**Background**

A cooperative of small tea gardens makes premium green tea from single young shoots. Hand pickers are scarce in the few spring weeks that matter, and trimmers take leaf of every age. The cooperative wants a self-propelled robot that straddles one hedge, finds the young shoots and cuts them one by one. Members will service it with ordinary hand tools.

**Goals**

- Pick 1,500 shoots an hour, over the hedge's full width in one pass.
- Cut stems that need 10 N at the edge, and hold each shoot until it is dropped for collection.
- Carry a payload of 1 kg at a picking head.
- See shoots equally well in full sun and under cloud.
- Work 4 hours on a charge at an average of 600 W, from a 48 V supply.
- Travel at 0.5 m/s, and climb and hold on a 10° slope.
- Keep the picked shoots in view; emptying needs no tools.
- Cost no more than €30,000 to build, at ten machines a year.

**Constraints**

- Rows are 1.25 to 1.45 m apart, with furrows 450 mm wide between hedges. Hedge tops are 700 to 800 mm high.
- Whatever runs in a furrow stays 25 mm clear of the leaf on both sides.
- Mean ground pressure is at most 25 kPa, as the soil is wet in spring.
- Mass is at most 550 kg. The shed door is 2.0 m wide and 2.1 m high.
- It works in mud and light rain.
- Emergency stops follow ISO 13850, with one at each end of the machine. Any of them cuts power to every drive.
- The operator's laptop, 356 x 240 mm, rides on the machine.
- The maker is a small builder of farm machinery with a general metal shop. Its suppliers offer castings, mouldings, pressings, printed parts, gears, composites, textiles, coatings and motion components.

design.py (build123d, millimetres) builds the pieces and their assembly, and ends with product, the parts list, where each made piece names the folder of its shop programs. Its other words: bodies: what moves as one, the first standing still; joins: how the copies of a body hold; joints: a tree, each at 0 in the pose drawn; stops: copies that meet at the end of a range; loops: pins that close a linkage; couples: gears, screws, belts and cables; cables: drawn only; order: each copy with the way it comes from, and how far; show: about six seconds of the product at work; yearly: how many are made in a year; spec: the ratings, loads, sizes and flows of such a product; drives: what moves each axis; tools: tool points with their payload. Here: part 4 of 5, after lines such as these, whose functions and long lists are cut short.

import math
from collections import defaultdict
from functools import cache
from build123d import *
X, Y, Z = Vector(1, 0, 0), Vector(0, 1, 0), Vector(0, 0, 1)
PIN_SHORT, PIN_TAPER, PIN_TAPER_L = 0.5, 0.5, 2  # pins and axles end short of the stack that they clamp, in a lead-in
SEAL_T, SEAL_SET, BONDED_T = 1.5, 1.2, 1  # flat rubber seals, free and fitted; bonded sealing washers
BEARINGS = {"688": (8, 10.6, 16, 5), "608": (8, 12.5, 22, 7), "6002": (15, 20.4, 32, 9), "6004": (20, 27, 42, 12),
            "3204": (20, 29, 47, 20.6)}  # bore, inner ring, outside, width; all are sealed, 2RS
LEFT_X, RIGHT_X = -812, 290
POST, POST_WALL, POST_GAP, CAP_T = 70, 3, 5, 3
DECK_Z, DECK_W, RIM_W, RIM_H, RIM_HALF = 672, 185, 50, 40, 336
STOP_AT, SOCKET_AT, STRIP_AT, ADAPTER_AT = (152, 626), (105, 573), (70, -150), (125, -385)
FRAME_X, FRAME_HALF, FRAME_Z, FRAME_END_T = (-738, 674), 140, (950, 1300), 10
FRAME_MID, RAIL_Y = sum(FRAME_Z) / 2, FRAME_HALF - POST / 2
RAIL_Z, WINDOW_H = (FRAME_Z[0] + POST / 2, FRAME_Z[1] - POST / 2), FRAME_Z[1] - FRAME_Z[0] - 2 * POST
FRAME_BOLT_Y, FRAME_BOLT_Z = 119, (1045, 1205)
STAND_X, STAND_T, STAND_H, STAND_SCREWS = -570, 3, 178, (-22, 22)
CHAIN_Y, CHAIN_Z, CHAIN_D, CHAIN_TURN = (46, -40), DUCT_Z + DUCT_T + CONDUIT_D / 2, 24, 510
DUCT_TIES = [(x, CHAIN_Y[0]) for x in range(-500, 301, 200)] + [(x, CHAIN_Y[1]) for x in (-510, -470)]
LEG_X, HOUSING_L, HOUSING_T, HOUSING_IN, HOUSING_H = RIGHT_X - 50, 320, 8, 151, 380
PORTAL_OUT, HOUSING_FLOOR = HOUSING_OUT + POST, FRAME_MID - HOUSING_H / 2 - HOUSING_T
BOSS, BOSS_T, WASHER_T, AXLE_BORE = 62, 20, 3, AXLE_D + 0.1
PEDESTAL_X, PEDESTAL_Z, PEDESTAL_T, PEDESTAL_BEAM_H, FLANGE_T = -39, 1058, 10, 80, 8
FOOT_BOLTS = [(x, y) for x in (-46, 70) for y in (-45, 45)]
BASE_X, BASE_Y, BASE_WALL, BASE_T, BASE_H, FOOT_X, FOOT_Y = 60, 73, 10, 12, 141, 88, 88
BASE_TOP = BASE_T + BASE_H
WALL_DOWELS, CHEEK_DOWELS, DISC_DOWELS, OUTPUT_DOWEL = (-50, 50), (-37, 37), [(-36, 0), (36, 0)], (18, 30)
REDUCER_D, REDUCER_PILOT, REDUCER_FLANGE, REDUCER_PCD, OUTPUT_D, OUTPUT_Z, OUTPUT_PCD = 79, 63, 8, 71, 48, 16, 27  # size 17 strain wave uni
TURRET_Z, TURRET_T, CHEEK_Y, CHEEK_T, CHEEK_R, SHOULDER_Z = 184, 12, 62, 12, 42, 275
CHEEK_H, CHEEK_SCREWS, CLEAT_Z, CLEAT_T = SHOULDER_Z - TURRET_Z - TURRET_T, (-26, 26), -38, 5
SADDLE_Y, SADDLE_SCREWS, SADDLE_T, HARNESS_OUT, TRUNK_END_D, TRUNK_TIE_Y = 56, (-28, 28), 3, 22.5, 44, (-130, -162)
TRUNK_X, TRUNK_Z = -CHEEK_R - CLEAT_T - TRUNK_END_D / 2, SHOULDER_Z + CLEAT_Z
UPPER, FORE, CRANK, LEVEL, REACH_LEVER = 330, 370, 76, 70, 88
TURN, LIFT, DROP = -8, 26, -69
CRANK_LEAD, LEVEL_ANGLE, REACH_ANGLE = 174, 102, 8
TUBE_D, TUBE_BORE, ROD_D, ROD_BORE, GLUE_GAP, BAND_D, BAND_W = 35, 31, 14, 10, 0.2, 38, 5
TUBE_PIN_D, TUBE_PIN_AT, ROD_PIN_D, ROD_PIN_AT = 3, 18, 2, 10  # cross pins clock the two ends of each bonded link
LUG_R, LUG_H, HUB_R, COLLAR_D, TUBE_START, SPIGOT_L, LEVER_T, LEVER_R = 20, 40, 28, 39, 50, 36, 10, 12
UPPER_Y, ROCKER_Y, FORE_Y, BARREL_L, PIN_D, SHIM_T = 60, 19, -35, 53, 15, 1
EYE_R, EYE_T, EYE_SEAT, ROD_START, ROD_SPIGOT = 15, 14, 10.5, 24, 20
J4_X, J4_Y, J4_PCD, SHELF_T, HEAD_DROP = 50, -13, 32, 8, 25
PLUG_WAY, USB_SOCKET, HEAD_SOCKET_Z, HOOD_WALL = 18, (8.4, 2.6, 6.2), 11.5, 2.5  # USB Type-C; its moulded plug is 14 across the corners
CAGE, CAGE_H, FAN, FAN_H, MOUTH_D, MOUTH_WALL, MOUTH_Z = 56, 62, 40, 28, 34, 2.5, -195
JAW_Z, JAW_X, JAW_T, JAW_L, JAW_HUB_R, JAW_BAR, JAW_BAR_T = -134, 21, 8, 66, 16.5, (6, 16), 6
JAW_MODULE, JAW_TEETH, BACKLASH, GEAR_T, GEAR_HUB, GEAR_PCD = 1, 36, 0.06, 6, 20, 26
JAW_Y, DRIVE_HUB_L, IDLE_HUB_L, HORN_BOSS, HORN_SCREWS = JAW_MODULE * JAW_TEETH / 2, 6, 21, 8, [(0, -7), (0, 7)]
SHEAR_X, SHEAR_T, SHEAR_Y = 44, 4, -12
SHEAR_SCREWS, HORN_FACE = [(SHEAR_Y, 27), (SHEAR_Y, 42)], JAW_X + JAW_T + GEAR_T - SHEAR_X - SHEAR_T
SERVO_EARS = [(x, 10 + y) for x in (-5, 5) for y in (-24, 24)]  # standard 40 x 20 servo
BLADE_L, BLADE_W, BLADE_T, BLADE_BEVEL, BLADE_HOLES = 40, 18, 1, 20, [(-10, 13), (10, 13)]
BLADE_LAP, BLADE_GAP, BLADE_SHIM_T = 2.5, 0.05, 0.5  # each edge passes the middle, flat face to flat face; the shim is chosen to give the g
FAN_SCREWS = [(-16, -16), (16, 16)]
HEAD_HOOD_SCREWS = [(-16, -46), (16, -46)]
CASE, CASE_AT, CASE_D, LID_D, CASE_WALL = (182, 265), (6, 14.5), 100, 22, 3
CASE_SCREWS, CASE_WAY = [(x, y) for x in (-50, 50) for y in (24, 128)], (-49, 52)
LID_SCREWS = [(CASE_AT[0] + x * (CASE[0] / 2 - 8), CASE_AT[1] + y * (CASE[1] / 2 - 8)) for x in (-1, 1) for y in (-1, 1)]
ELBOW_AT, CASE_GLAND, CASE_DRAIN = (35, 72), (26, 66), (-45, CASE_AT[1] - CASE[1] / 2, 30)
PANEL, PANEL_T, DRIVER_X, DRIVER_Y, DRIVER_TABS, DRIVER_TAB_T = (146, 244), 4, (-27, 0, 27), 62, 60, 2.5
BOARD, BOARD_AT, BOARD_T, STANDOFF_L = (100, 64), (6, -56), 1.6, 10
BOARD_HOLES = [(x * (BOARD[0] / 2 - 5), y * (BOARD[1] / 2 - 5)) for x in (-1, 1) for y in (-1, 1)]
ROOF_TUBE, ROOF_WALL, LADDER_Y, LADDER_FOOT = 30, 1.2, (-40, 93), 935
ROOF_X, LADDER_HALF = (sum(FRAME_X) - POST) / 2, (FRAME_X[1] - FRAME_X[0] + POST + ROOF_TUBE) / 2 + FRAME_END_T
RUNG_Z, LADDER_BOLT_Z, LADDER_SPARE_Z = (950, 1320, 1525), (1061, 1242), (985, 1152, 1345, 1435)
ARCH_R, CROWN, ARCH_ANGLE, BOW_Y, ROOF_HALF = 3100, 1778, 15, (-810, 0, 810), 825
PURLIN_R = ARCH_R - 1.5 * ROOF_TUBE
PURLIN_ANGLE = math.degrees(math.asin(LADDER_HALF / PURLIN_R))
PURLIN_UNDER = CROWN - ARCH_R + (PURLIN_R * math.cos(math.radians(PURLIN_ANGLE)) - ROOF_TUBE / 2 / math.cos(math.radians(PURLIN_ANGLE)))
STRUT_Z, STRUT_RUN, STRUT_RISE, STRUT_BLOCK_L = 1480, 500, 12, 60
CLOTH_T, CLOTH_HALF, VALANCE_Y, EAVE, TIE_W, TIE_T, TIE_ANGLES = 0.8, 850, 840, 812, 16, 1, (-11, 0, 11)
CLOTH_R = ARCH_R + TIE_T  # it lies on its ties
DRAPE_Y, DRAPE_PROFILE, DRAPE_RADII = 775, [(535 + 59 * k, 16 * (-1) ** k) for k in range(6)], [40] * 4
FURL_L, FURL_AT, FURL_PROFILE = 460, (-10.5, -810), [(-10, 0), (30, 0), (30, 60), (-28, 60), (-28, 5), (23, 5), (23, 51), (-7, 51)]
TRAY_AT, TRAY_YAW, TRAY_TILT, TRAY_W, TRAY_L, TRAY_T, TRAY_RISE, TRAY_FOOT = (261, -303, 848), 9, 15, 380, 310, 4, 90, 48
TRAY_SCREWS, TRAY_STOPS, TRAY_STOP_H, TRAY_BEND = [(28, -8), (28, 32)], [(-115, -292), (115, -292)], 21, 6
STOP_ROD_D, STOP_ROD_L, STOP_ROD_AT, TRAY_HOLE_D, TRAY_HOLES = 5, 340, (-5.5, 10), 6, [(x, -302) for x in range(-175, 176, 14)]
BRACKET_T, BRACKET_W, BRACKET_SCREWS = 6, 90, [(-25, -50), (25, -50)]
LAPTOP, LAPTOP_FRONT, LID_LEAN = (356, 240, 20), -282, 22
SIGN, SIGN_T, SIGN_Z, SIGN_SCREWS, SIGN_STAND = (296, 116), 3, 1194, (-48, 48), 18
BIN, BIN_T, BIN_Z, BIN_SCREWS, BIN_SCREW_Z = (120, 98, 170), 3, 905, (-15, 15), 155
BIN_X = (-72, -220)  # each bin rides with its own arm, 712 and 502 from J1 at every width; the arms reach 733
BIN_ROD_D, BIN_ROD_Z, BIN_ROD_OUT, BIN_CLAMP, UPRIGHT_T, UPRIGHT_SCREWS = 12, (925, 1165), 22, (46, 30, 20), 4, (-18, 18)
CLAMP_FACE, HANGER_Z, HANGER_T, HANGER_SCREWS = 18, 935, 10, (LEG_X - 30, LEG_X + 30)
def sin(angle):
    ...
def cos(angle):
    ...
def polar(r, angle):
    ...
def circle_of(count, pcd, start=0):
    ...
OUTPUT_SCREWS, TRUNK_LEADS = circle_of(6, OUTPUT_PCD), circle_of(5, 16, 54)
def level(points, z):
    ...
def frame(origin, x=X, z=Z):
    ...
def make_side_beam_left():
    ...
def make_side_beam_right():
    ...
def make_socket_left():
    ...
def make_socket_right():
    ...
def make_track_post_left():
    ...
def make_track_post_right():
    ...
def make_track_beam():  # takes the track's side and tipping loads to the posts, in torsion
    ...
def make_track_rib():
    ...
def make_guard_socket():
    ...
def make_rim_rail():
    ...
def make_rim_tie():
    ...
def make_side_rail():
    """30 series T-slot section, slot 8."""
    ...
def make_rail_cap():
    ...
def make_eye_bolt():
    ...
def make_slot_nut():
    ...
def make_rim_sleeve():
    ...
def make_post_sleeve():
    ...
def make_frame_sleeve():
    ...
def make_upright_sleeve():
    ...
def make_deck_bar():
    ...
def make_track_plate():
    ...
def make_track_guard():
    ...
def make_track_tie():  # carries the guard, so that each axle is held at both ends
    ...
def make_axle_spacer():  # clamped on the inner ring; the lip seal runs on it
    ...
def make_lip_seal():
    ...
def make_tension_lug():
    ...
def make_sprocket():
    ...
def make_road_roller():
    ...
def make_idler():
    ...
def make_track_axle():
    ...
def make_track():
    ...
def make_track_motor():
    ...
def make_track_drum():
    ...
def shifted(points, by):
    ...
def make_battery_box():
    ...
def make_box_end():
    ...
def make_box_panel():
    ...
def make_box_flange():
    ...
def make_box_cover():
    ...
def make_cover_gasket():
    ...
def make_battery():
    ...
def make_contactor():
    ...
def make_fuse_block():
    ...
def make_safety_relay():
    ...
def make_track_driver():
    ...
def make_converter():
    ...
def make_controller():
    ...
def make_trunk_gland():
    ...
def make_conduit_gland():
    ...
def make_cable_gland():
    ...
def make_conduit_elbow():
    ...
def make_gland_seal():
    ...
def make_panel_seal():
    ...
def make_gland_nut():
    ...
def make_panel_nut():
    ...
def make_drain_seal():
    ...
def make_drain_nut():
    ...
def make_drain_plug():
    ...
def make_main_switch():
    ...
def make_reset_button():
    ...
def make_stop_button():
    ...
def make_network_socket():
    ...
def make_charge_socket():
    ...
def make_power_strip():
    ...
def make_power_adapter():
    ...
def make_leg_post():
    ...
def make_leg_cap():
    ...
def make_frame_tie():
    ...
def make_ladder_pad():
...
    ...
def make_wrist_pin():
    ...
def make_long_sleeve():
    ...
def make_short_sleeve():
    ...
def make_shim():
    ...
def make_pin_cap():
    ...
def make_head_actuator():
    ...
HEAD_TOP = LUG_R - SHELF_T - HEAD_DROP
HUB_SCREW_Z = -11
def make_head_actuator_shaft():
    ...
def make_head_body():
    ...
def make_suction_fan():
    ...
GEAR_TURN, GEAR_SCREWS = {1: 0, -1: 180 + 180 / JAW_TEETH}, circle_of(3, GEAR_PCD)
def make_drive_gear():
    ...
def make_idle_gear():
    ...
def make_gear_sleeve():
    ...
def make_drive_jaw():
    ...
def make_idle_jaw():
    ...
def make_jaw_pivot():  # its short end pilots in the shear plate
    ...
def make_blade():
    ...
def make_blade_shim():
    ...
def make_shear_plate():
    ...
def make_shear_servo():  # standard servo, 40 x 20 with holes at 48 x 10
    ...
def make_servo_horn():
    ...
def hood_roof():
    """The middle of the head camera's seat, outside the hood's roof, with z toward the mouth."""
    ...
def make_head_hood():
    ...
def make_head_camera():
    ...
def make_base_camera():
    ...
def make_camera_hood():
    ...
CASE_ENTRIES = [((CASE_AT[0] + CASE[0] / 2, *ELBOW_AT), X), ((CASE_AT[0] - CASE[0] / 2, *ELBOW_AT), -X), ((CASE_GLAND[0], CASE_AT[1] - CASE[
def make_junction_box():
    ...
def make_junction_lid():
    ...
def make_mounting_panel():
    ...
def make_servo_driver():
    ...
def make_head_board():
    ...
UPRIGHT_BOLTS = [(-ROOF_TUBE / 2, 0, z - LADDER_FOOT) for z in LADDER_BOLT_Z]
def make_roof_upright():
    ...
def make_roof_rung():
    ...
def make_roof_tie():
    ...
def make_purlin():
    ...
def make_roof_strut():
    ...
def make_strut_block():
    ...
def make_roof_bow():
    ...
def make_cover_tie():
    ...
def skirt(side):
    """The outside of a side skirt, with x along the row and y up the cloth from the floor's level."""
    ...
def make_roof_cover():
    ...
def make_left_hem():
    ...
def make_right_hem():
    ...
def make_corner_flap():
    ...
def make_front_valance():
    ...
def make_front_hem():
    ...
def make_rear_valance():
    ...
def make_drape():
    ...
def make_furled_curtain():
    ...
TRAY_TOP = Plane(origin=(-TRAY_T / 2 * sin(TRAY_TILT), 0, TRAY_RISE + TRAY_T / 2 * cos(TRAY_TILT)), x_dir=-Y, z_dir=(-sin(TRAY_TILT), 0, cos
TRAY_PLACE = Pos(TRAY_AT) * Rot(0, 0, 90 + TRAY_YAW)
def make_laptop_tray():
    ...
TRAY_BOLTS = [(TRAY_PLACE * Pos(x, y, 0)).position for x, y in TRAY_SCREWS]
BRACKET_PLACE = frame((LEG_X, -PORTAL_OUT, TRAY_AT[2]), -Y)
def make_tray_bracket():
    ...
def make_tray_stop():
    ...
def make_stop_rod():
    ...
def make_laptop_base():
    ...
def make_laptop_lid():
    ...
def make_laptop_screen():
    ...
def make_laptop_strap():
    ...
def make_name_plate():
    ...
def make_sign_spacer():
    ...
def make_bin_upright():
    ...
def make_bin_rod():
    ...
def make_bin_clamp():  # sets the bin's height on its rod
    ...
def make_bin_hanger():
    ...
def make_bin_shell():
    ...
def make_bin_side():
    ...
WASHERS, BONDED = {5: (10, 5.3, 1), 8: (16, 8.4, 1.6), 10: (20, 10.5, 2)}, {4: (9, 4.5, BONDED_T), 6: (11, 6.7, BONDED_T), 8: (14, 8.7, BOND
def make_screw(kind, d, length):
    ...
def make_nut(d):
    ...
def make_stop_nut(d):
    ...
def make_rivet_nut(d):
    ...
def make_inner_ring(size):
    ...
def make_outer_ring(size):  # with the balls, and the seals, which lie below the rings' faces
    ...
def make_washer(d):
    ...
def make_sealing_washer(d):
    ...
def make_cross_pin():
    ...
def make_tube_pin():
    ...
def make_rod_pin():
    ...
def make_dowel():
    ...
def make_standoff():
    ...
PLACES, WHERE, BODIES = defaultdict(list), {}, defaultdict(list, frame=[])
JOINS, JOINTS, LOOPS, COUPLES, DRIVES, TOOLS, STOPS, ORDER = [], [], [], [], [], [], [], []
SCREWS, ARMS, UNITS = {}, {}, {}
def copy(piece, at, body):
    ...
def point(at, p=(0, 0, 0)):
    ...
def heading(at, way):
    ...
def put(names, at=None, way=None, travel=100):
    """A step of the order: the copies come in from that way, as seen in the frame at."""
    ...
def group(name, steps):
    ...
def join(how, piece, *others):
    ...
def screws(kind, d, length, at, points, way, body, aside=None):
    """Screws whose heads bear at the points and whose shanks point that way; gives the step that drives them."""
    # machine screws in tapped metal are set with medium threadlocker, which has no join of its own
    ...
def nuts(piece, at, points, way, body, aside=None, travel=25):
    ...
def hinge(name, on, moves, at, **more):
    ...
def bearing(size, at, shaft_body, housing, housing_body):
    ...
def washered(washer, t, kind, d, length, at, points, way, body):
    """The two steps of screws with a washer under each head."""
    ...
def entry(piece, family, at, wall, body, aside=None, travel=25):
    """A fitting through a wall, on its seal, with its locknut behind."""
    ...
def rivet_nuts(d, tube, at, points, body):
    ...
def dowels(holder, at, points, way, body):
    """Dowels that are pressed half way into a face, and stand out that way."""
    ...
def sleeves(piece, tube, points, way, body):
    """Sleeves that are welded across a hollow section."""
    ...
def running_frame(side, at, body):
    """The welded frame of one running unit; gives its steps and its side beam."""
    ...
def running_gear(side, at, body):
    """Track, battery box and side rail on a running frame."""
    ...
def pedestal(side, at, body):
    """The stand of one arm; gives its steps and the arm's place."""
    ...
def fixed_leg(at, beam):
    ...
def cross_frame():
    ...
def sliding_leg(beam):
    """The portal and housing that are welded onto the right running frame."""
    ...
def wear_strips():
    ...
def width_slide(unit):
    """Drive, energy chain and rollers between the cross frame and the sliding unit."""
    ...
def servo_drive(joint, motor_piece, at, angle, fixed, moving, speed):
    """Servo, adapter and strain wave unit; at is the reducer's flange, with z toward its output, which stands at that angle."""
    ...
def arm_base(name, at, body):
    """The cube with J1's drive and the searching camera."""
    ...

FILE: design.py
def junction_box(name, at, body):
    case = ARMS[name]["case"] = at * frame((-BASE_X - SEAL_SET, 0, 0), -Y, -X)
    panel_at, floor = case * Pos(0, 0, CASE_WALL), CASE_WALL + PANEL_T
    panel = copy("Mounting panel", panel_at, body)
    stands = [copy("Standoff", panel_at * Pos(x, y, 0), body) for x, y in shifted(BOARD_HOLES, BOARD_AT)]
    join("press", panel, *stands)
    panel_set = group(f"{name} panel", [
        put(panel), put(stands, case, -Z, 15), put([copy("Servo driver", case * Pos(x, DRIVER_Y, floor), body) for x in DRIVER_X], case, Z),
        screws("Cap screw", 3, 6, case, [(x, DRIVER_Y + y, floor + DRIVER_TAB_T) for x in DRIVER_X for y in (-DRIVER_TABS, DRIVER_TABS)], -Z, body),
        put(copy("Head board", panel_at * Pos(*BOARD_AT, STANDOFF_L), body), case, Z),
        screws("Cap screw", 3, 6, panel_at, level(shifted(BOARD_HOLES, BOARD_AT), STANDOFF_L + BOARD_T), -Z, body)])
    steps = [put(copy("Case gasket", case * Pos(0, 0, -SEAL_SET), body), case, Z), put(copy("Junction box", case, body), case, Z),
             put(panel_set, case, Z, 130), screws("Cap screw", 5, 16, case, level(CASE_SCREWS, floor), -Z, body),
             put(copy("Grommet", case, body), case, Z, 130)]
    for spot, out in CASE_ENTRIES:
        steps += entry("Conduit elbow" if out.X else "Trunk gland", "Gland", case * frame(spot, Y.cross(out) if out.X else X, out), CASE_WALL, body)
    steps += entry("Drain plug", "Drain", case * frame(CASE_DRAIN, X, -Y), CASE_WALL, body)
    return steps + [put(copy("Junction lid", case * Pos(0, 0, CASE_D), body), case, Z, 40),
                    screws("Cap screw", 4, 25, case, level(LID_SCREWS, CASE_D + LID_D - 6), -Z, body)]

def picking_head(name, at):
    """Suction tube, shear and aiming camera; at is the head's top."""
    head, drive, idle = f"{name} head", f"{name} drive jaw", f"{name} idle jaw"

    def across(x, y):
        return at * frame((x, y, JAW_Z), Y, X)

    gears, builds = {}, {}
    for kind, body, s in (("Drive", drive, 1), ("Idle", idle, -1)):
        edge = at * Pos(0, -s * BLADE_LAP, JAW_Z - JAW_L - (s < 0) * BLADE_GAP) * Rot(90 - 90 * s, 0, 0)
        gear_at = across(JAW_X + JAW_T, s * JAW_Y) * Rot(0, 0, GEAR_TURN[s])
        gears[body] = copy(f"{kind} gear", gear_at, body)
        shim = [put(copy("Blade shim", edge * Pos(0, 0, BLADE_T), body), at, Z, 20)] if s < 0 else []
        builds[body] = [put(copy(f"{kind} jaw", across(JAW_X, s * JAW_Y), body)), put(gears[body], at, X, 20), screws("Button screw", 3, 12, gear_at, level(GEAR_SCREWS, GEAR_T), -Z, body),
                        *shim, put(copy("Blade", edge, body), at, Z, 20), screws("Button screw", 3, 6, edge, level(BLADE_HOLES, (s > 0) * BLADE_T), Z * -s, body)]
    seat_, pivot, width = across(SHEAR_X + SHEAR_T, JAW_Y), across(JAW_X, -JAW_Y), BEARINGS["688"][3]
    rings = [bearing("688", pivot * Pos(0, 0, z), head, gears[idle], idle) for z in (0, IDLE_HUB_L - width)]
    builds[idle] += [put(rings[0], at, -X, 15), put(copy("Gear sleeve", pivot * Pos(0, 0, width), head), at, X, 25), put(rings[1], at, X, 15)]
    servo = [copy("Shear servo", seat_, head), copy("Servo horn", seat_, drive)]
    hinge(f"{name} shear", head, drive, across(JAW_X, JAW_Y), range=[0, 30])
    hinge(idle, head, idle, pivot)
    COUPLES.append({"follows": idle, "drive": f"{name} shear", "ratio": -1, "between": [gears[idle], gears[drive]]})
    DRIVES.append({"joint": f"{name} shear", "by": servo, "rated": 1.6, "peak": 2.5, "speed": 400})
    shear = group(f"{name} shear", [
        put(copy("Shear plate", across(SHEAR_X, 0), head)), put(servo, at, X, 30), screws("Cap screw", 3, 6, seat_, level(SERVO_EARS, 2.5), -Z, head),
        put(group(drive, builds[drive]), at, -X, 30), screws("Button screw", 3, 16, WHERE[gears[drive]], level(HORN_SCREWS, -DRIVE_HUB_L), Z, drive),
        put(copy("Jaw pivot", pivot, head), at, -X, 25), *washered("Washer M5", WASHERS[5][2], "Button screw", 5, 8, pivot, [(0, 0, SHEAR_X + SHEAR_T - JAW_X)], -Z, head),
        put(group(idle, builds[idle]), at, -X, 70), *washered("Washer M5", WASHERS[5][2], "Button screw", 5, 8, pivot, [(0, 0, 0)], Z, head)])
    roof = at * Location(hood_roof())
    hood = group(f"{name} head camera", [put(copy("Head hood", at, head)), put(copy("Head camera", roof * Pos(0, 0, HOOD_WALL), head), at, -Z),
                                         screws("Button screw", 3, 6, roof, [(x, 0, 0) for x in (-10, 10)], Z, head)])
    body = copy("Head body", at, head)
    TOOLS.append({"on": body, "at": point(at, (0, 0, JAW_Z - JAW_L)), "payload_kg": 1})
    return group(head, [
        put(body), put(hood, at, -Y), screws("Tapping screw", 2.9, 13, at, [(x, 4 - CAGE / 2, z) for x, z in HEAD_HOOD_SCREWS], -Y, head),
        put(copy("Suction fan", at * Pos(0, 0, 4 - CAGE_H), head), at, Y, 60), screws("Cap screw", 3, 40, at, level(FAN_SCREWS, -CAGE_H), Z, head),
        nuts("Stop nut M3", at, level(FAN_SCREWS, 4 - CAGE_H + FAN_H), Z, head, Y * 60, 9),
        put(shear, at, X, 90), screws("Tapping screw", 2.9, 13, across(SHEAR_X + SHEAR_T, 0), level(SHEAR_SCREWS, 0), -Z, head)])


def arm(name, foot, body):
    """One palletising linkage from the pedestal to the blades; gives the steps that mount it."""
    at = foot * Rot(0, 0, TURN)
    turret, upper, fore, crank, rocker, wrist = (f"{name} {b}" for b in ("turret", "upper arm", "forearm", "crank", "rocker", "wrist"))
    shoulder = Vector(0, SHOULDER_Z)
    elbow = shoulder + polar(UPPER, LIFT)
    hand = elbow + polar(FORE, DROP)
    width = BEARINGS["6002"][3]

    def link(p, angle, y, way=-Y):
        """A place in the arm's plane: x along the angle, z across the arm."""
        return at * frame((p.X, y, p.Y), (cos(angle), 0, sin(angle)), way)

    def tube(piece, lug_at, start, middle, its_body):
        return copy(piece, lug_at * frame((start, 0, middle), Y, X), its_body)

    def pinned(stick, piece, lugs, x, d, middle, its_body):
        """Cross pins through a tube and its spigots, set while the glue is wet and both bores lie on the pegs of the bonding jig."""
        steps = [nuts(piece, WHERE[lug], [(x, -d / 2, middle)], Y, its_body, travel=d + 10) for lug in lugs]
        for lug, step in zip(lugs, steps):
            join("press", lug, *step["put"])
        join("glue", stick, *lugs)
        return steps

    def bonded(stick, lugs, its_body):
        """The steps that put a banded tube and its far lug on the near lug."""
        near = WHERE[lugs[0]]
        bands = [tube("Tube band", WHERE[lug], TUBE_START, LUG_H / 2, its_body) for lug in lugs]
        join("glue", stick, *bands)
        banded = group(f"{its_body} tube", [put(stick), put(bands[0], near, -X, 15), put(bands[1], near, X, 15)])
        return [put(banded, near, X, 40), put(lugs[1], near, X, 40), *pinned(stick, "Tube pin", lugs, TUBE_START + TUBE_PIN_AT, TUBE_D, LUG_H / 2, its_body)]

    def harness_ties(stick, its_body, turn, *spots):
        ties = [copy("Harness tie", WHERE[stick] * Pos(0, 0, x - TUBE_START) * Rot(0, 0, turn), its_body) for x in spots]
        JOINS.extend([tie, stick, "tie"] for tie in ties)
        return ties

    def barrel(place, length, housing, its_body, pin_body):
        rings = [bearing("6002", place * Pos(0, 0, z), pin_body, housing, its_body) for z in (0, length - width)]
        spacer_ = copy("Long sleeve" if length == BARREL_L else "Short sleeve", place * Pos(0, 0, width), pin_body)
        return [put(rings[0], place, -Z, 20), put(spacer_, place, Z, 60), put(rings[1], place, Z, 20)]

    def dowelled(piece, y):
        """The steps that begin a cheek's group: the dowels are pressed into its foot while it is bare."""
        cheek_ = copy(piece, link(shoulder, 0, y), turret)
        return [put(cheek_), dowels(cheek_, WHERE[cheek_], CHEEK_FOOT, -Y, turret)]

    def pin_end(p, y, way, pin_body):
        place = link(p, 0, y, way)
        return [put(copy("Pin cap", place, pin_body), place, Z, 15), screws("Button screw", 6, 12, place, [(0, 0, WASHER_T)], -Z, pin_body)]

    def shim(p, y, pin_body, way):
        return put(copy("Shim", link(p, 0, y), pin_body), at, way, 150)

    def rod(rod_name, piece, ends, angle, face, way):
        """A carbon rod with two bearing eyes; ends are (point, body), face is the y of the levers."""
        places = [link(p, angle + 180 * k, face + way.Y, way) for k, (p, _) in enumerate(ends)]
        eyes = [copy("Rod eye", place, rod_name) for place in places]
        stick = tube(piece, places[0], ROD_START, EYE_T / 2, rod_name)
        steps = [put(eyes[0]), put(stick, places[0], X, 30), put(eyes[1], places[0], X, 30), *pinned(stick, "Rod pin", eyes, ROD_START + ROD_PIN_AT, ROD_D, EYE_T / 2, rod_name)]
        for place, eye, (_, its_body) in zip(places, eyes, ends):
            rings, bush = bearing("608", place * Pos(0, 0, EYE_SEAT - BEARINGS["608"][3]), its_body, eye, rod_name), copy("Pivot bush", place, its_body)
            join("press", bush, rings[0])
            steps += [put(rings, place, Z, 20), put(bush, place, -Z, 20)]
        hinge(rod_name, ends[0][1], rod_name, link(ends[0][0], 0, face))
        LOOPS.append({"between": [rod_name, ends[1][1]], "at": point(link(ends[1][0], 0, face)), "axis": heading(at, -Y)})
        return [put(group(rod_name, steps), at, Z if way.Y < 0 else X, 150), *[screws("Button screw", 5, 20, place, [(0, 0, EYE_SEAT)], -Z, b) for place, (_, b) in zip(places, ends)]]

    hinge(f"{name} J1", body, turret, at * Pos(0, 0, TURRET_Z), range=[-90 - TURN, 90 - TURN])  # toward the cross frame, the controller lifts the head first or stops short
    hinge(f"{name} J2", turret, upper, link(shoulder, 0, 0), range=[-55, 35])
    hinge(f"{name} J3", turret, crank, link(shoulder, 0, 0), range=[-55, 58])
    hinge(f"{name} elbow", upper, fore, link(elbow, 0, 0), range=[-56, 70])  # no stop: the controller keeps J3 less J2 within this, off the crank's dead centres
    hinge(rocker, upper, rocker, link(elbow, 0, 0))
    hinge(wrist, fore, wrist, link(hand, 0, 0))
    ARMS[name] = dict(foot=foot, at=at, body=body, upper=link(shoulder, LIFT, 0), fore=link(elbow, DROP, 0))
    base = arm_base(name, foot, body)
    lifting, outside = 150, CHEEK_Y + CHEEK_T

    # upper arm on the rear drive
    root, tip = link(shoulder, LIFT, UPPER_Y), link(elbow, LIFT + 180, UPPER_Y)
    lugs = [copy("Shoulder lug", root, upper), copy("Pin lug", tip, upper)]
    stick, pin = tube("Upper tube", root, TUBE_START, LUG_H / 2, upper), copy("Elbow pin", link(elbow, 0, UPPER_Y), upper)
    ties = harness_ties(stick, upper, 0, 100, UPPER - 80)
    upper_set = group(upper, [put(lugs[0]), *bonded(stick, lugs, upper)])
    post_at = link(shoulder + polar(LEVEL, LEVEL_ANGLE), 0, CHEEK_Y)
    rear = group(f"{name} rear cheek", [
        *dowelled("Rear cheek", outside),
        *servo_drive(f"{name} J2", "Shoulder motor", link(shoulder, 0, outside), LIFT, turret, upper, lifting),
        put(upper_set, at, -Y, 30), screws("Cap screw", 5, 20, root, level(OUTPUT_SCREWS, 14), -Z, upper)])

    # crank on the front drive
    crank_at = link(shoulder, DROP + CRANK_LEAD, FORE_Y)
    web = CHEEK_Y + FORE_Y - 16
    front = group(f"{name} front cheek", [
        *dowelled("Front cheek", -CHEEK_Y),
        *servo_drive(f"{name} J3", "Shoulder motor", link(shoulder, 0, -outside, Y), -DROP - CRANK_LEAD, turret, crank, lifting),
        put(copy("Crank", crank_at, crank), at, Y, 30), screws("Cap screw", 5, 20, crank_at, level(OUTPUT_SCREWS, web), Z, crank)])
    cleat_at = at * frame((-CHEEK_R, 0, SHOULDER_Z + CLEAT_Z), -Y, -X)
    plate_at = at * Pos(0, 0, TURRET_Z)
    plate = copy("Turret plate", plate_at, turret)
    fitting, saddle = copy("Trunk end", at * frame((TRUNK_X, -SADDLE_Y, TRUNK_Z), X, -Y), turret), copy("Conduit saddle", cleat_at * Pos(SADDLE_Y, 0, CLEAT_T), turret)
    join("clamp", saddle, fitting)
    for y in TRUNK_TIE_Y:
        ties.append(copy("Conduit tie", link(shoulder, 0, y), turret))
        join("tie", ties[-1], DRIVES[-1]["by"][0])
    yoke = group(turret, [
        put(plate), dowels(plate, plate_at, level(DISC_DOWELS, 0), -Z, turret), put(rear, at, Z), put(front, at, Z),
        screws("Sunk screw", 6, 25, at, [(x, s * (CHEEK_Y + CHEEK_T / 2), TURRET_Z) for x in CHEEK_SCREWS for s in (-1, 1)], Z, turret),
        put(copy("Conduit cleat", cleat_at, turret), at, -X), screws("Sunk screw", 5, 12, cleat_at, [(s * (CHEEK_Y + CHEEK_T / 2), 0, CLEAT_T) for s in (-1, 1)], -Z, turret),
        put(fitting, at, -X), put(saddle, at, -X),
        screws("Button screw", 5, 8, cleat_at, [(SADDLE_Y, y, CLEAT_T + SADDLE_T) for y in SADDLE_SCREWS], -Z, turret)])

    # rocker, forearm and wrist
    rocker_at, fore_at, wrist_at = link(elbow, 0, ROCKER_Y), link(elbow, DROP, FORE_Y), link(hand, 0, ROCKER_Y)
    piece = copy("Rocker", rocker_at, rocker)
    rocker_set = group(rocker, [put(piece), *barrel(rocker_at, BARREL_L, piece, rocker, upper)])
    lugs = [copy("Forearm lug", fore_at, fore), copy("Pin lug", link(hand, DROP + 180, FORE_Y), fore)]
    stick = tube("Forearm tube", fore_at, TUBE_START, LUG_H / 2, fore)
    ties += harness_ties(stick, fore, 180, 80, FORE - 155)
    fore_set = group(fore, [put(lugs[0]), *barrel(fore_at, LUG_H, lugs[0], fore, upper), *bonded(stick, lugs, fore)])
    piece = copy("Wrist block", wrist_at, wrist)
    shelf = at * Pos(hand.X + J4_X, J4_Y, hand.Y + SHELF_T - LUG_R)
    actuator = [copy("Head actuator", shelf, wrist), copy("Head actuator shaft", shelf, f"{name} head")]
    hinge(f"{name} J4", wrist, f"{name} head", shelf, range=[-90, 90])
    DRIVES.append({"joint": f"{name} J4", "by": actuator, "rated": 1, "peak": 2.5, "speed": 300})
    head_at = ARMS[name]["head"] = shelf * Pos(0, 0, HEAD_TOP)
    head = picking_head(name, head_at)
    wrist_set = group(wrist, [
        put(piece), *barrel(wrist_at, BARREL_L, piece, wrist, fore), put(actuator, at, Z, 60),
        screws("Button screw", 3, 12, shelf, level(circle_of(4, J4_PCD, 45), -SHELF_T), Z, wrist),
        put(head, at, -Z, 30), screws("Cap screw", 4, 16, head_at, [(12, 0, HUB_SCREW_Z)], -X, f"{name} head")])
    front_y = FORE_Y - LUG_H
    whole = group(f"{name} arm", [
        put(base), put(copy("Turret disc", at * Pos(0, 0, BASE_TOP + OUTPUT_Z - 2), turret), at, Z, 20), put(yoke, at, Z),
        screws("Cap screw", 5, 35, at, level(OUTPUT_SCREWS, TURRET_Z + TURRET_T), -Z, turret),
        put(copy("Level post", post_at, turret), at, Z, 40), screws("Cap screw", 8, 25, post_at, [(0, 0, -CHEEK_T)], Z, turret),
        put(pin, at, -Y, 150), *pin_end(elbow, UPPER_Y, Y, upper), shim(elbow, ROCKER_Y + SHIM_T, upper, -Y), put(rocker_set, at, -Y, 110),
        shim(elbow, FORE_Y + SHIM_T, upper, -Y), put(fore_set, at, -Y, 60), shim(elbow, front_y, upper, -Y), *pin_end(elbow, front_y - SHIM_T, -Y, upper),
        put(copy("Wrist pin", link(hand, 0, ROCKER_Y + SHIM_T - PIN_SHORT), fore), at, Y, 110), *pin_end(hand, front_y, -Y, fore),
        shim(hand, FORE_Y + SHIM_T, fore, Y), put(wrist_set, at, Y, 70), shim(hand, ROCKER_Y + SHIM_T, fore, Y), *pin_end(hand, ROCKER_Y + SHIM_T, Y, fore),
        *rod(f"{name} upper level rod", "Upper rod", [(shoulder + polar(LEVEL, LEVEL_ANGLE), turret), (elbow + polar(LEVEL, LEVEL_ANGLE), rocker)], LIFT, ROCKER_Y - LEVER_T, -Y),
        *rod(f"{name} drive rod", "Upper rod", [(shoulder + polar(CRANK, DROP + CRANK_LEAD), crank), (elbow + polar(CRANK, DROP + CRANK_LEAD), fore)], LIFT, FORE_Y - LEVER_T, -Y),
        *rod(f"{name} lower level rod", "Forearm rod", [(elbow + polar(REACH_LEVER, REACH_ANGLE), rocker), (hand + polar(REACH_LEVER, REACH_ANGLE), wrist)], DROP, ROCKER_Y, Y)])
    bolts = [screws("Cap screw", 8, 20, foot, [(x, y, -PEDESTAL_T) for x, y in FOOT_BOLTS if x * s > 0], Z, body, X * s * 120) for s in (-1, 1)]
    return [put(whole, foot, Z, 300), *bolts, *junction_box(name, foot, body), {"put": ties, "in_place": "tied"}]


def roof():
    world, centre = Location(), Pos(ROOF_X, 0, CROWN - ARCH_R)
    ladders, purlins, top_rungs = [], [], []
    for s, side in ((-1, "left"), (1, "right")):
        x, out = ROOF_X + s * LADDER_HALF, X * s
        uprights = [copy("Roof upright", frame((x, y, LADDER_FOOT), out), "frame") for y in LADDER_Y]
        rungs = [copy("Roof rung", frame((x, LADDER_Y[0] + ROOF_TUBE / 2, z), Z, Y), "frame") for z in RUNG_Z]
        purlin = copy("Purlin", centre * Rot(0, s * PURLIN_ANGLE, 0) * frame((0, -ROOF_HALF, PURLIN_R), Z, Y), "frame")
        steps = [put(uprights), *[sleeves("Upright sleeve", upright, UPRIGHT_BOLTS, X, "frame") for upright in uprights], put(rungs, world, out), put(purlin, world, Z)]
        for upright, y, way in zip(uprights, LADDER_Y, (-1, 1)):  # TIG
            strut = copy("Roof strut", frame((x, y + way * ROOF_TUBE / 2, STRUT_Z), (0, way * sin(STRUT_RISE), -cos(STRUT_RISE)), (0, way * cos(STRUT_RISE), sin(STRUT_RISE))) * Rot(0, 0, 180), "frame")
            block_ = copy("Strut block", frame((x, y + way * (STRUT_RUN + ROOF_TUBE), PURLIN_UNDER - STRUT_BLOCK_L), out), "frame")
            join("weld", upright, *rungs, purlin, strut)
            join("weld", block_, purlin, strut)
            steps += [put(block_, world, -Z), put(strut, world, out)]
        ladders.append(group(f"{side} ladder", steps))
        purlins.append(purlin)
        top_rungs.append(rungs[-1])
    tie = copy("Roof tie", frame((ROOF_X - LADDER_HALF + ROOF_TUBE / 2, sum(LADDER_Y) / 2, RUNG_Z[-1]), Z, X), "frame")
    bows = [copy("Roof bow", Pos(ROOF_X, y, CROWN - ROOF_TUBE / 2), "frame") for y in BOW_Y]
    join("weld", tie, *top_rungs)
    for bow in bows:
        join("weld", bow, *purlins)
    steel = group("roof frame", [put(tie), put(ladders[0], world, -X), put(ladders[1], world, X), put(bows, world, Z)])
    cover = copy("Roof cover", Pos(ROOF_X, 0, 0), "frame")
    hung = [copy(piece, frame((ROOF_X, y, 0), X, -Y), "frame") for piece, y in (("Front valance", -VALANCE_Y), ("Rear valance", VALANCE_Y), ("Drape", DRAPE_Y))]
    furl = copy("Furled curtain", centre * Rot(0, FURL_AT[0], 0) * frame((0, FURL_AT[1], CLOTH_R + 1.5 * CLOTH_T), Y), "frame")
    hems = [copy(piece, Pos(ROOF_X, 0, 0) * Location(skirt(s)), "frame") for piece, s in (("Left hem", -1), ("Right hem", 1))]
    front_hem = copy("Front hem", WHERE[hung[0]] * Pos(0, 0, 1.03 * CLOTH_T), "frame")
    flap = copy("Corner flap", WHERE[hems[1]], "frame")
    join("sew", cover, *hung, *hems, flap, furl)
    join("sew", hung[0], front_hem)
    ties = []
    for bow, y in zip(bows, BOW_Y):
        loops = [copy("Cover tie", centre * Rot(0, angle, 0) * frame((0, y, ARCH_R - ROOF_TUBE / 2), Y, X), "frame") for angle in TIE_ANGLES]
        JOINS.extend([loop, bow, "tie"] for loop in loops)
        ties += loops
    join("sew", cover, *ties)
    cloth = group("cloth", [put(cover), put(hung[0], world, -Y), put(hung[1:], world, Y, 150), put(furl, world, Z),
                            put(front_hem, world, -Y), put(hems[0], world, -X), put([hems[1], flap], world, X)])
    bolts = []
    for s in (-1, 1):
        spots = [Vector(ROOF_X + s * (LADDER_HALF + ROOF_TUBE / 2), y, z) for y in LADDER_Y for z in LADDER_BOLT_Z]
        bolts += washered("Washer M8", WASHERS[8][2], "Cap screw", 8, 40, world, spots, X * -s, "frame")
    # the tapes are sewn to the cover first, and knotted round the bows once it lies on them
    return [put(steel, world, Z, 600), *bolts, {"put": ties, "in_place": "tied"}, put(cloth, world, Z, 1200)]


def shoot_bin(name, at, body):
    shell = copy("Bin shell", at, body)
    sides = [copy("Bin side", at * frame((0, y, 0), X, -Y), body) for y in (-BIN[0] / 2, BIN[0] / 2 + BIN_T)]
    join("glue", shell, *sides)  # solvent cement
    return [put(group(name, [put(shell), put(sides[0], at, -Y), put(sides[1], at, Y)]), at, X),
            screws("Thumb screw", 4, 12, at, [(BIN_T, y, BIN_SCREW_Z) for y in BIN_SCREWS], -X, body)]


def bins():
    """The front arm's bin on the cross frame, and the rear arm's on the sliding leg."""
    world, front, rear = Location(), frame((BIN_X[0], -FRAME_HALF, 0), X, -Y), frame((0, PORTAL_OUT, 0), -X, Y)
    rod, bolts = Pos(BIN_X[0], -FRAME_HALF - BIN_ROD_OUT, 0), [(0, RAIL_Z[0] + z) for z in UPRIGHT_SCREWS]
    height, hanger = BIN_Z + BIN_SCREW_Z, [(-x, HANGER_Z) for x in HANGER_SCREWS]
    slide = group("bin slide", [put(copy("Bin rod", rod * Pos(0, 0, BIN_ROD_Z[0]), "frame")), put(copy("Bin clamp", rod * Pos(0, 0, height - BIN_CLAMP[2] / 2), "frame"), world, Z, 130),
                                screws("Thumb screw", 4, 20, rod, [(-BIN_ROD_D / 2 - 20, 0, height)], X, "frame")])
    return [rivet_nuts(6, "Cross rail-1", front, level(bolts, 0), "frame"), put(copy("Bin upright", frame((BIN_X[0], -FRAME_HALF, 0), -Y), "frame"), world, -Y),
            screws("Button screw", 6, 20, front, level(bolts, UPRIGHT_T), -Z, "frame"), put(slide, world, -Y),
            *[screws("Button screw", 6, 12, rod, [(0, 0, z - s * UPRIGHT_T)], Z * s, "frame") for z, s in zip(BIN_ROD_Z, (1, -1))],
            *shoot_bin("front bin", rod * frame((0, -CLAMP_FACE, BIN_Z), -Y), "frame"),
            rivet_nuts(6, "Portal post rear-1", rear, level(hanger, 0), "leg"), put(copy("Bin hanger", frame((0, PORTAL_OUT + HANGER_T, 0), X, -Y), "leg"), world, -X, 150),
            screws("Button screw", 6, 25, rear, level(hanger, HANGER_T), -Z, "leg"),
            *shoot_bin("rear bin", frame((BIN_X[1], PORTAL_OUT + HANGER_T, BIN_Z), Y), "leg")]


def frame_fittings():
    """The stand on the rear rail, and the ties that hold the conduits in their tray."""
    at, spots = Pos(STAND_X, RAIL_Y, FRAME_Z[0] + POST) * Rot(0, 0, 90), [(0, y) for y in STAND_SCREWS]
    ties = [copy("Tray tie", frame((x, y, CHAIN_Z), Y, X), "frame") for x, y in DUCT_TIES]
    JOINS.extend([tie, "Cable tray-1", "linked"] for tie in ties)
    return [rivet_nuts(4, "Cross rail-3", at, level(spots, 0), "frame"), put(copy("Sensor stand", at, "frame"), at, X),
            screws("Button screw", 4, 14, at, level(spots, STAND_T), -Z, "frame"), {"put": ties, "in_place": "tied"}]


def fittings(deck):
    """Name plate, laptop and its supply."""
    world, face = Location(), frame((0, -PORTAL_OUT, 0), X, -Y)
    sign = [(LEG_X, SIGN_Z + z) for z in SIGN_SCREWS]
    tray, top = copy("Laptop tray", TRAY_PLACE, "leg"), TRAY_PLACE * Location(TRAY_TOP)
    base_at = top * Pos(0, LAPTOP_FRONT, 0)
    lid_at = base_at * Pos(0, LAPTOP[1] - 14, LAPTOP[2] + 7 * sin(LID_LEAN)) * Rot(90 - LID_LEAN, 0, 0)
    laptop = [copy("Laptop base", base_at, "leg"), copy("Laptop lid", lid_at, "leg"), copy("Laptop screen", lid_at, "leg")]
    strap = copy("Laptop strap", base_at * Pos(0, 26, 0), "leg")
    strip, adapter = copy("Power strip", UNITS["right"] * Pos(*STRIP_AT, DECK_Z), "leg"), copy("Power adapter", UNITS["right"] * Pos(*ADAPTER_AT, DECK_Z), "leg")
    join("tie", strap, laptop[0], tray)
    join("rests", strip, deck)
    join("rests", adapter, deck)
    stops = [copy("Tray stop", top * Pos(x, y, 0), "leg") for x, y in TRAY_STOPS]
    bar = copy("Stop rod", top * frame((-STOP_ROD_L / 2, TRAY_STOPS[0][1] + STOP_ROD_AT[0], STOP_ROD_AT[1]), Y, X), "leg")
    join("glue", bar, *stops)  # retaining compound
    fence = group("tray fence", [put(bar), put(stops[0], top, -X), put(stops[1], top, X)])
    return [rivet_nuts(6, "Portal post front-1", face, level(PORTAL_NUTS, 0), "leg"),
            put([copy("Sign spacer", face * Pos(x, z, 0), "leg") for x, z in sign], world, -Y), put(copy("Name plate", face * Pos(LEG_X, SIGN_Z, SIGN_STAND), "leg"), world, -Y),
            screws("Button screw", 6, 35, face, level(sign, SIGN_STAND + SIGN_T), -Z, "leg"), put([strip, adapter], world, Z, 60),
            put(copy("Tray bracket", BRACKET_PLACE, "leg"), world, -Y), screws("Button screw", 6, 20, BRACKET_PLACE, [(BRACKET_T, y, z) for y, z in BRACKET_SCREWS], -X, "leg"),
            put(tray, world, -Y, 300), screws("Button screw", 6, 10, world, [p + Z * TRAY_T for p in TRAY_BOLTS], -Z, "leg"),
            put(fence, top, Z, 30), screws("Button screw", 4, 25, top, level(TRAY_STOPS, TRAY_STOP_H), -Z, "leg"),
            {"put": laptop, "path": [heading(top, Z * 30), [0, -300, 0]]}, {"put": [strap], "in_place": "tied"}]


def lay_out():
    world, left, right = Location(), Pos(LEFT_X, 0, 0) * Rot(0, 0, 180), Pos(RIGHT_X, 0, 0)
    beam, welding = running_frame("left", left, "frame")
    left_frame = group("left frame", welding + fixed_leg(left, beam))
    _, left_gear = running_gear("left", left, "frame")
    left_unit = group("left unit", [put(left_frame), *left_gear])
    beam, welding = running_frame("right", right, "leg")
    right_frame = group("right frame", welding + sliding_leg(beam))
    deck, right_gear = running_gear("right", right, "leg")
    right_unit = group("right unit", [put(right_frame), *right_gear, *wear_strips()])
    bolts = [(y, z) for y in (-FRAME_BOLT_Y, FRAME_BOLT_Y) for z in FRAME_BOLT_Z]
    steps = [put(left_unit), put(cross_frame(), world, X),
             *washered("Washer M10", WASHERS[10][2], "Cap screw", 10, 160, world, [(FRAME_X[0] - POST, y, z) for y, z in bolts], X, "frame"),
             *[nuts(piece, world, [(FRAME_X[0] + POST + x, y, z) for y, z in bolts], X, "frame") for piece, x in (("Washer M10", 0), ("Stop nut M10", WASHERS[10][2]))],
             *width_slide(right_unit)]
    for name, side, at, body in (("front", "left", left, "frame"), ("rear", "right", right, "leg")):
        foot, stand = pedestal(side, at, body)
        steps += stand + arm(name, foot, body)
    steps += frame_fittings() + bins() + fittings(deck) + roof()
    ORDER.extend(steps)


lay_out()


def copies(piece, shape):
    return [at * shape for at in PLACES[piece]]


if __name__ == "__main__":
    assembly = Compound(children=[
        *copies("Side beam left", make_side_beam_left()),  # Side beam left
        *copies("Socket left", make_socket_left()),  # Socket left
        *copies("Track post left", make_track_post_left()),  # Track post left
        *copies("Track plate", make_track_plate()),  # Track plate
        *copies("Guard socket", make_guard_socket()),  # Guard socket
        *copies("Tension lug", make_tension_lug()),  # Tension lug
        *copies("Rim tie", make_rim_tie()),  # Rim tie
        *copies("Rim rail", make_rim_rail()),  # Rim rail
        *copies("Track tie", make_track_tie()),  # Track tie
        *copies("Track beam", make_track_beam()),  # Track beam
        *copies("Track rib", make_track_rib()),  # Track rib
        *copies("Rim sleeve", make_rim_sleeve()),  # Rim sleeve
        *copies("Leg post", make_leg_post()),  # Leg post
        *copies("Leg cap", make_leg_cap()),  # Leg cap
        *copies("Frame tie", make_frame_tie()),  # Frame tie
        *copies("Ladder pad", make_ladder_pad()),  # Ladder pad
        *copies("Frame sleeve", make_frame_sleeve()),  # Frame sleeve
        *copies("Post sleeve", make_post_sleeve()),  # Post sleeve
        *copies("Track motor", make_track_motor()),  # Track motor
        *copies("Track drum", make_track_drum()),  # Track drum
        *copies("Sprocket", make_sprocket()),  # Sprocket
        *copies("Idler", make_idler()),  # Idler
        *copies("Track axle", make_track_axle()),  # Track axle
        *copies("Axle spacer", make_axle_spacer()),  # Axle spacer
        *copies("Lip seal", make_lip_seal()),  # Lip seal
        *copies("Road roller", make_road_roller()),  # Road roller
        *copies("Track", make_track()),  # Track
        *copies("Track guard", make_track_guard()),  # Track guard
        *copies("Battery box", make_battery_box()),  # Battery box
        *copies("Box end", make_box_end()),  # Box end
        *copies("Box panel", make_box_panel()),  # Box panel
        *copies("Box flange", make_box_flange()),  # Box flange
        *copies("Deck bar", make_deck_bar()),  # Deck bar
        *copies("Gland seal", make_gland_seal()),  # Gland seal
        *copies("Conduit gland", make_conduit_gland()),  # Conduit gland
        *copies("Gland nut", make_gland_nut()),  # Gland nut
        *copies("Cable gland", make_cable_gland()),  # Cable gland
        *copies("Panel seal", make_panel_seal()),  # Panel seal
        *copies("Stop button", make_stop_button()),  # Stop button
        *copies("Panel nut", make_panel_nut()),  # Panel nut
        *copies("Network socket", make_network_socket()),  # Network socket
        *copies("Charge socket", make_charge_socket()),  # Charge socket
        *copies("Reset button", make_reset_button()),  # Reset button
        *copies("Main switch", make_main_switch()),  # Main switch
        *copies("Drain seal", make_drain_seal()),  # Drain seal
        *copies("Drain plug", make_drain_plug()),  # Drain plug
        *copies("Drain nut", make_drain_nut()),  # Drain nut
        *copies("Track driver", make_track_driver()),  # Track driver
        *copies("Converter", make_converter()),  # Converter
        *copies("Controller", make_controller()),  # Controller
        *copies("Battery", make_battery()),  # Battery
        *copies("Contactor", make_contactor()),  # Contactor
        *copies("Fuse block", make_fuse_block()),  # Fuse block
        *copies("Safety relay", make_safety_relay()),  # Safety relay
        *copies("Side rail", make_side_rail()),  # Side rail
        *copies("Rail cap", make_rail_cap()),  # Rail cap
        *copies("Cover gasket", make_cover_gasket()),  # Cover gasket
        *copies("Box cover", make_box_cover()),  # Box cover
        *copies("Slot nut", make_slot_nut()),  # Slot nut
        *copies("Eye bolt", make_eye_bolt()),  # Eye bolt
        *copies("Side beam right", make_side_beam_right()),  # Side beam right
        *copies("Socket right", make_socket_right()),  # Socket right
        *copies("Track post right", make_track_post_right()),  # Track post right
        *copies("Portal post front", make_portal_post_front()),  # Portal post front
        *copies("Portal post rear", make_portal_post_rear()),  # Portal post rear
        *copies("Portal cap", make_portal_cap()),  # Portal cap
        *copies("Portal beam", make_portal_beam()),  # Portal beam
        *copies("Housing side", make_housing_side()),  # Housing side
        *copies("Housing floor", make_housing_floor()),  # Housing floor
        *copies("Housing lid", make_housing_lid()),  # Housing lid
        *copies("Roller boss", make_roller_boss()),  # Roller boss
        *copies("Leg brace", make_leg_brace()),  # Leg brace
        *copies("Wear strip", make_wear_strip()),  # Wear strip
        *copies("Floor grommet", make_floor_grommet()),  # Floor grommet
        *copies("Cross rail", make_cross_rail()),  # Cross rail
        *copies("End post", make_end_post()),  # End post
        *copies("End stile", make_end_stile()),  # End stile
        *copies("End plate", make_end_plate()),  # End plate
        *copies("Bulkhead", make_bulkhead()),  # Bulkhead
        *copies("Cable tray", make_cable_tray()),  # Cable tray
        *copies("Rail facing", make_rail_facing()),  # Rail facing
        *copies("Corner pad", make_corner_pad()),  # Corner pad
        *copies("Slide roller", make_slide_roller()),  # Slide roller
        *copies("Slide axle", make_slide_axle()),  # Slide axle
        *copies("Roller spacer", make_roller_spacer()),  # Roller spacer
        *copies("End washer", make_end_washer()),  # End washer
        *copies("Nut shim", make_nut_shim()),  # Nut shim
        *copies("Nut plate", make_nut_plate()),  # Nut plate
        *copies("Lead nut", make_lead_nut()),  # Lead nut
        *copies("Lead screw", make_lead_screw()),  # Lead screw
        *copies("Coupling", make_coupling()),  # Coupling
        *copies("Width motor", make_width_motor()),  # Width motor
        *copies("Width motor shaft", make_width_motor_shaft()),  # Width motor shaft
        *copies("Bearing bell", make_bearing_bell()),  # Bearing bell
        *copies("Bell cap", make_bell_cap()),  # Bell cap
        *copies("Cross pin", make_cross_pin()),  # Cross pin
        *copies("Nut bush", make_nut_bush()),  # Nut bush
        *copies("Nut keeper", make_nut_keeper()),  # Nut keeper
        *copies("Chain anchor", make_chain_anchor()),  # Chain anchor
        *copies("Chain post", make_chain_post()),  # Chain post
        *copies("Pedestal beam left", make_pedestal_beam_left()),  # Pedestal beam left
        *copies("Pedestal post", make_pedestal_post()),  # Pedestal post
        *copies("Pedestal flange", make_pedestal_flange()),  # Pedestal flange
        *copies("Pedestal cap", make_pedestal_cap()),  # Pedestal cap

        *copies("Pedestal plate", make_pedestal_plate()),  # Pedestal plate
        *copies("Gusset", make_gusset()),  # Gusset
        *copies("Base top", make_base_top()),  # Base top
        *copies("Reducer", make_reducer()),  # Reducer
        *copies("Flexspline", make_flexspline()),  # Flexspline
        *copies("Motor adapter", make_motor_adapter()),  # Motor adapter
        *copies("Base motor", make_base_motor()),  # Base motor
        *copies("Base motor shaft", make_motor_shaft()),  # Base motor shaft
        *copies("Wave generator", make_wave_generator()),  # Wave generator
        *copies("Hub washer", make_hub_washer()),  # Hub washer
        *copies("Dowel", make_dowel()),  # Dowel
        *copies("Base side", make_base_side()),  # Base side
        *copies("Base back", make_base_back()),  # Base back
        *copies("Base front", make_base_front()),  # Base front
        *copies("Camera hood", make_camera_hood()),  # Camera hood
        *copies("Base camera", make_base_camera()),  # Base camera
        *copies("Base plate", make_base_plate()),  # Base plate
        *copies("Shoulder lug", make_shoulder_lug()),  # Shoulder lug
        *copies("Pin lug", make_pin_lug()),  # Pin lug
        *copies("Upper tube", make_upper_tube()),  # Upper tube
        *copies("Elbow pin", make_elbow_pin()),  # Elbow pin
        *copies("Harness tie", make_harness_tie()),  # Harness tie
        *copies("Tube band", make_tube_band()),  # Tube band
        *copies("Tube pin", make_tube_pin()),  # Tube pin
        *copies("Rear cheek", make_rear_cheek()),  # Rear cheek
        *copies("Shoulder motor", make_shoulder_motor()),  # Shoulder motor
        *copies("Shoulder motor shaft", make_motor_shaft()),  # Shoulder motor shaft
        *copies("Front cheek", make_front_cheek()),  # Front cheek
        *copies("Crank", make_crank()),  # Crank
        *copies("Turret plate", make_turret_plate()),  # Turret plate
        *copies("Trunk end", make_trunk_end()),  # Trunk end
        *copies("Conduit saddle", make_conduit_saddle()),  # Conduit saddle
        *copies("Conduit tie", make_conduit_tie()),  # Conduit tie
        *copies("Conduit cleat", make_conduit_cleat()),  # Conduit cleat
        *copies("Rocker", make_rocker()),  # Rocker
        *copies("Long sleeve", make_long_sleeve()),  # Long sleeve
        *copies("Forearm lug", make_forearm_lug()),  # Forearm lug
        *copies("Forearm tube", make_forearm_tube()),  # Forearm tube
        *copies("Short sleeve", make_short_sleeve()),  # Short sleeve
        *copies("Wrist block", make_wrist_block()),  # Wrist block
        *copies("Head actuator", make_head_actuator()),  # Head actuator
        *copies("Head actuator shaft", make_head_actuator_shaft()),  # Head actuator shaft
        *copies("Drive gear", make_drive_gear()),  # Drive gear
        *copies("Drive jaw", make_drive_jaw()),  # Drive jaw
        *copies("Blade", make_blade()),  # Blade
        *copies("Idle gear", make_idle_gear()),  # Idle gear
        *copies("Blade shim", make_blade_shim()),  # Blade shim
        *copies("Idle jaw", make_idle_jaw()),  # Idle jaw
        *copies("Gear sleeve", make_gear_sleeve()),  # Gear sleeve
        *copies("Shear servo", make_shear_servo()),  # Shear servo
        *copies("Servo horn", make_servo_horn()),  # Servo horn
        *copies("Shear plate", make_shear_plate()),  # Shear plate
        *copies("Jaw pivot", make_jaw_pivot()),  # Jaw pivot
        *copies("Head hood", make_head_hood()),  # Head hood
        *copies("Head camera", make_head_camera()),  # Head camera
        *copies("Head body", make_head_body()),  # Head body
        *copies("Suction fan", make_suction_fan()),  # Suction fan
        *copies("Turret disc", make_turret_disc()),  # Turret disc
        *copies("Level post", make_level_post()),  # Level post
        *copies("Pin cap", make_pin_cap()),  # Pin cap
        *copies("Shim", make_shim()),  # Shim
        *copies("Wrist pin", make_wrist_pin()),  # Wrist pin
        *copies("Rod eye", make_rod_eye()),  # Rod eye
        *copies("Upper rod", make_upper_rod()),  # Upper rod
        *copies("Rod pin", make_rod_pin()),  # Rod pin
        *copies("Pivot bush", make_pivot_bush()),  # Pivot bush
        *copies("Forearm rod", make_forearm_rod()),  # Forearm rod
        *copies("Mounting panel", make_mounting_panel()),  # Mounting panel
        *copies("Standoff", make_standoff()),  # Standoff
        *copies("Servo driver", make_servo_driver()),  # Servo driver
        *copies("Head board", make_head_board()),  # Head board
        *copies("Case gasket", make_case_gasket()),  # Case gasket
        *copies("Junction box", make_junction_box()),  # Junction box
        *copies("Grommet", make_grommet()),  # Grommet
        *copies("Conduit elbow", make_conduit_elbow()),  # Conduit elbow
        *copies("Trunk gland", make_trunk_gland()),  # Trunk gland
        *copies("Junction lid", make_junction_lid()),  # Junction lid
        *copies("Pedestal beam right", make_pedestal_beam_right()),  # Pedestal beam right
        *copies("Tray tie", make_tray_tie()),  # Tray tie
        *copies("Sensor stand", make_sensor_stand()),  # Sensor stand
        *copies("Bin rod", make_bin_rod()),  # Bin rod
        *copies("Bin clamp", make_bin_clamp()),  # Bin clamp
        *copies("Bin upright", make_bin_upright()),  # Bin upright
        *copies("Bin shell", make_bin_shell()),  # Bin shell
        *copies("Bin side", make_bin_side()),  # Bin side
        *copies("Bin hanger", make_bin_hanger()),  # Bin hanger
        *copies("Laptop tray", make_laptop_tray()),  # Laptop tray
        *copies("Laptop base", make_laptop_base()),  # Laptop base
        *copies("Laptop lid", make_laptop_lid()),  # Laptop lid
        *copies("Laptop screen", make_laptop_screen()),  # Laptop screen
        *copies("Laptop strap", make_laptop_strap()),  # Laptop strap
        *copies("Power strip", make_power_strip()),  # Power strip
        *copies("Power adapter", make_power_adapter()),  # Power adapter
        *copies("Tray stop", make_tray_stop()),  # Tray stop
        *copies("Stop rod", make_stop_rod()),  # Stop rod
        *copies("Sign spacer", make_sign_spacer()),  # Sign spacer
        *copies("Name plate", make_name_plate()),  # Name plate
        *copies("Tray bracket", make_tray_bracket()),  # Tray bracket
        *copies("Roof upright", make_roof_upright()),  # Roof upright
        *copies("Roof rung", make_roof_rung()),  # Roof rung
        *copies("Purlin", make_purlin()),  # Purlin
        *copies("Upright sleeve", make_upright_sleeve()),  # Upright sleeve
        *copies("Roof strut", make_roof_strut()),  # Roof strut
        *copies("Strut block", make_strut_block()),  # Strut block
        *copies("Roof tie", make_roof_tie()),  # Roof tie
        *copies("Roof bow", make_roof_bow()),  # Roof bow
        *copies("Roof cover", make_roof_cover()),  # Roof cover
        *copies("Front valance", make_front_valance()),  # Front valance
        *copies("Rear valance", make_rear_valance()),  # Rear valance
        *copies("Drape", make_drape()),  # Drape
        *copies("Furled curtain", make_furled_curtain()),  # Furled curtain
        *copies("Left hem", make_left_hem()),  # Left hem
        *copies("Right hem", make_right_hem()),  # Right hem
        *copies("Front hem", make_front_hem()),  # Front hem
        *copies("Corner flap", make_corner_flap()),  # Corner flap
        *copies("Cover tie", make_cover_tie()),  # Cover tie
        *copies("Bearing 6004 inner", make_inner_ring("6004")),  # Bearing 6004 inner
        *copies("Bearing 6004 outer", make_outer_ring("6004")),  # Bearing 6004 outer
        *copies("Sealing washer M6", make_sealing_washer(6)),  # Sealing washer M6
        *copies("Sealing washer M8", make_sealing_washer(8)),  # Sealing washer M8
        *copies("Stop nut M8", make_stop_nut(8)),  # Stop nut M8
        *copies("Sealing washer M4", make_sealing_washer(4)),  # Sealing washer M4
        *copies("Washer M10", make_washer(10)),  # Washer M10
        *copies("Nut M8", make_nut(8)),  # Nut M8
        *copies("Stop nut M10", make_stop_nut(10)),  # Stop nut M10
        *copies("Bearing 3204 inner", make_inner_ring("3204")),  # Bearing 3204 inner
        *copies("Bearing 3204 outer", make_outer_ring("3204")),  # Bearing 3204 outer
        *copies("Bearing 6002 inner", make_inner_ring("6002")),  # Bearing 6002 inner
        *copies("Bearing 6002 outer", make_outer_ring("6002")),  # Bearing 6002 outer
        *copies("Bearing 688 inner", make_inner_ring("688")),  # Bearing 688 inner
        *copies("Bearing 688 outer", make_outer_ring("688")),  # Bearing 688 outer
        *copies("Washer M5", make_washer(5)),  # Washer M5
        *copies("Stop nut M3", make_stop_nut(3)),  # Stop nut M3
        *copies("Bearing 608 inner", make_inner_ring("608")),  # Bearing 608 inner
        *copies("Bearing 608 outer", make_outer_ring("608")),  # Bearing 608 outer
        *copies("Rivet nut M4", make_rivet_nut(4)),  # Rivet nut M4
        *copies("Rivet nut M6", make_rivet_nut(6)),  # Rivet nut M6
        *copies("Washer M8", make_washer(8)),  # Washer M8
        *copies("Button screw M3x12", make_screw("Button screw", 3, 12)),  # Button screw M3x12
        *copies("Button screw M3x16", make_screw("Button screw", 3, 16)),  # Button screw M3x16
        *copies("Button screw M3x6", make_screw("Button screw", 3, 6)),  # Button screw M3x6
        *copies("Button screw M3x8", make_screw("Button screw", 3, 8)),  # Button screw M3x8
        *copies("Button screw M4x14", make_screw("Button screw", 4, 14)),  # Button screw M4x14
        *copies("Button screw M4x25", make_screw("Button screw", 4, 25)),  # Button screw M4x25
        *copies("Button screw M5x12", make_screw("Button screw", 5, 12)),  # Button screw M5x12
        *copies("Button screw M5x20", make_screw("Button screw", 5, 20)),  # Button screw M5x20
        *copies("Button screw M5x8", make_screw("Button screw", 5, 8)),  # Button screw M5x8
        *copies("Button screw M6x10", make_screw("Button screw", 6, 10)),  # Button screw M6x10
        *copies("Button screw M6x12", make_screw("Button screw", 6, 12)),  # Button screw M6x12
        *copies("Button screw M6x20", make_screw("Button screw", 6, 20)),  # Button screw M6x20
        *copies("Button screw M6x25", make_screw("Button screw", 6, 25)),  # Button screw M6x25
        *copies("Button screw M6x35", make_screw("Button screw", 6, 35)),  # Button screw M6x35
        *copies("Button screw M8x16", make_screw("Button screw", 8, 16)),  # Button screw M8x16
        *copies("Button screw M8x60", make_screw("Button screw", 8, 60)),  # Button screw M8x60
        *copies("Cap screw M10x160", make_screw("Cap screw", 10, 160)),  # Cap screw M10x160
        *copies("Cap screw M10x25", make_screw("Cap screw", 10, 25)),  # Cap screw M10x25
        *copies("Cap screw M3x40", make_screw("Cap screw", 3, 40)),  # Cap screw M3x40
        *copies("Cap screw M3x6", make_screw("Cap screw", 3, 6)),  # Cap screw M3x6
        *copies("Cap screw M4x16", make_screw("Cap screw", 4, 16)),  # Cap screw M4x16
        *copies("Cap screw M4x25", make_screw("Cap screw", 4, 25)),  # Cap screw M4x25
        *copies("Cap screw M4x45", make_screw("Cap screw", 4, 45)),  # Cap screw M4x45
        *copies("Cap screw M5x16", make_screw("Cap screw", 5, 16)),  # Cap screw M5x16
        *copies("Cap screw M5x20", make_screw("Cap screw", 5, 20)),  # Cap screw M5x20
        *copies("Cap screw M5x35", make_screw("Cap screw", 5, 35)),  # Cap screw M5x35
        *copies("Cap screw M6x20", make_screw("Cap screw", 6, 20)),  # Cap screw M6x20
        *copies("Cap screw M6x30", make_screw("Cap screw", 6, 30)),  # Cap screw M6x30
        *copies("Cap screw M8x16", make_screw("Cap screw", 8, 16)),  # Cap screw M8x16
        *copies("Cap screw M8x20", make_screw("Cap screw", 8, 20)),  # Cap screw M8x20
        *copies("Cap screw M8x25", make_screw("Cap screw", 8, 25)),  # Cap screw M8x25
        *copies("Cap screw M8x40", make_screw("Cap screw", 8, 40)),  # Cap screw M8x40
        *copies("Cap screw M8x90", make_screw("Cap screw", 8, 90)),  # Cap screw M8x90
        *copies("Hex bolt M8x60", make_screw("Hex bolt", 8, 60)),  # Hex bolt M8x60
        *copies("Set screw M5x6", make_screw("Set screw", 5, 6)),  # Set screw M5x6
        *copies("Sunk screw M4x16", make_screw("Sunk screw", 4, 16)),  # Sunk screw M4x16
        *copies("Sunk screw M4x20", make_screw("Sunk screw", 4, 20)),  # Sunk screw M4x20
        *copies("Sunk screw M5x12", make_screw("Sunk screw", 5, 12)),  # Sunk screw M5x12
        *copies("Sunk screw M6x25", make_screw("Sunk screw", 6, 25)),  # Sunk screw M6x25
        *copies("Tapping screw ST2.9x13", make_screw("Tapping screw", 2.9, 13)),  # Tapping screw ST2.9x13
        *copies("Tapping screw ST4.2x13", make_screw("Tapping screw", 4.2, 13)),  # Tapping screw ST4.2x13
        *copies("Tapping screw ST4.2x19", make_screw("Tapping screw", 4.2, 19)),  # Tapping screw ST4.2x19
        *copies("Thumb screw M4x12", make_screw("Thumb screw", 4, 12)),  # Thumb screw M4x12
        *copies("Thumb screw M4x20", make_screw("Thumb screw", 4, 20)),  # Thumb screw M4x20
    ])
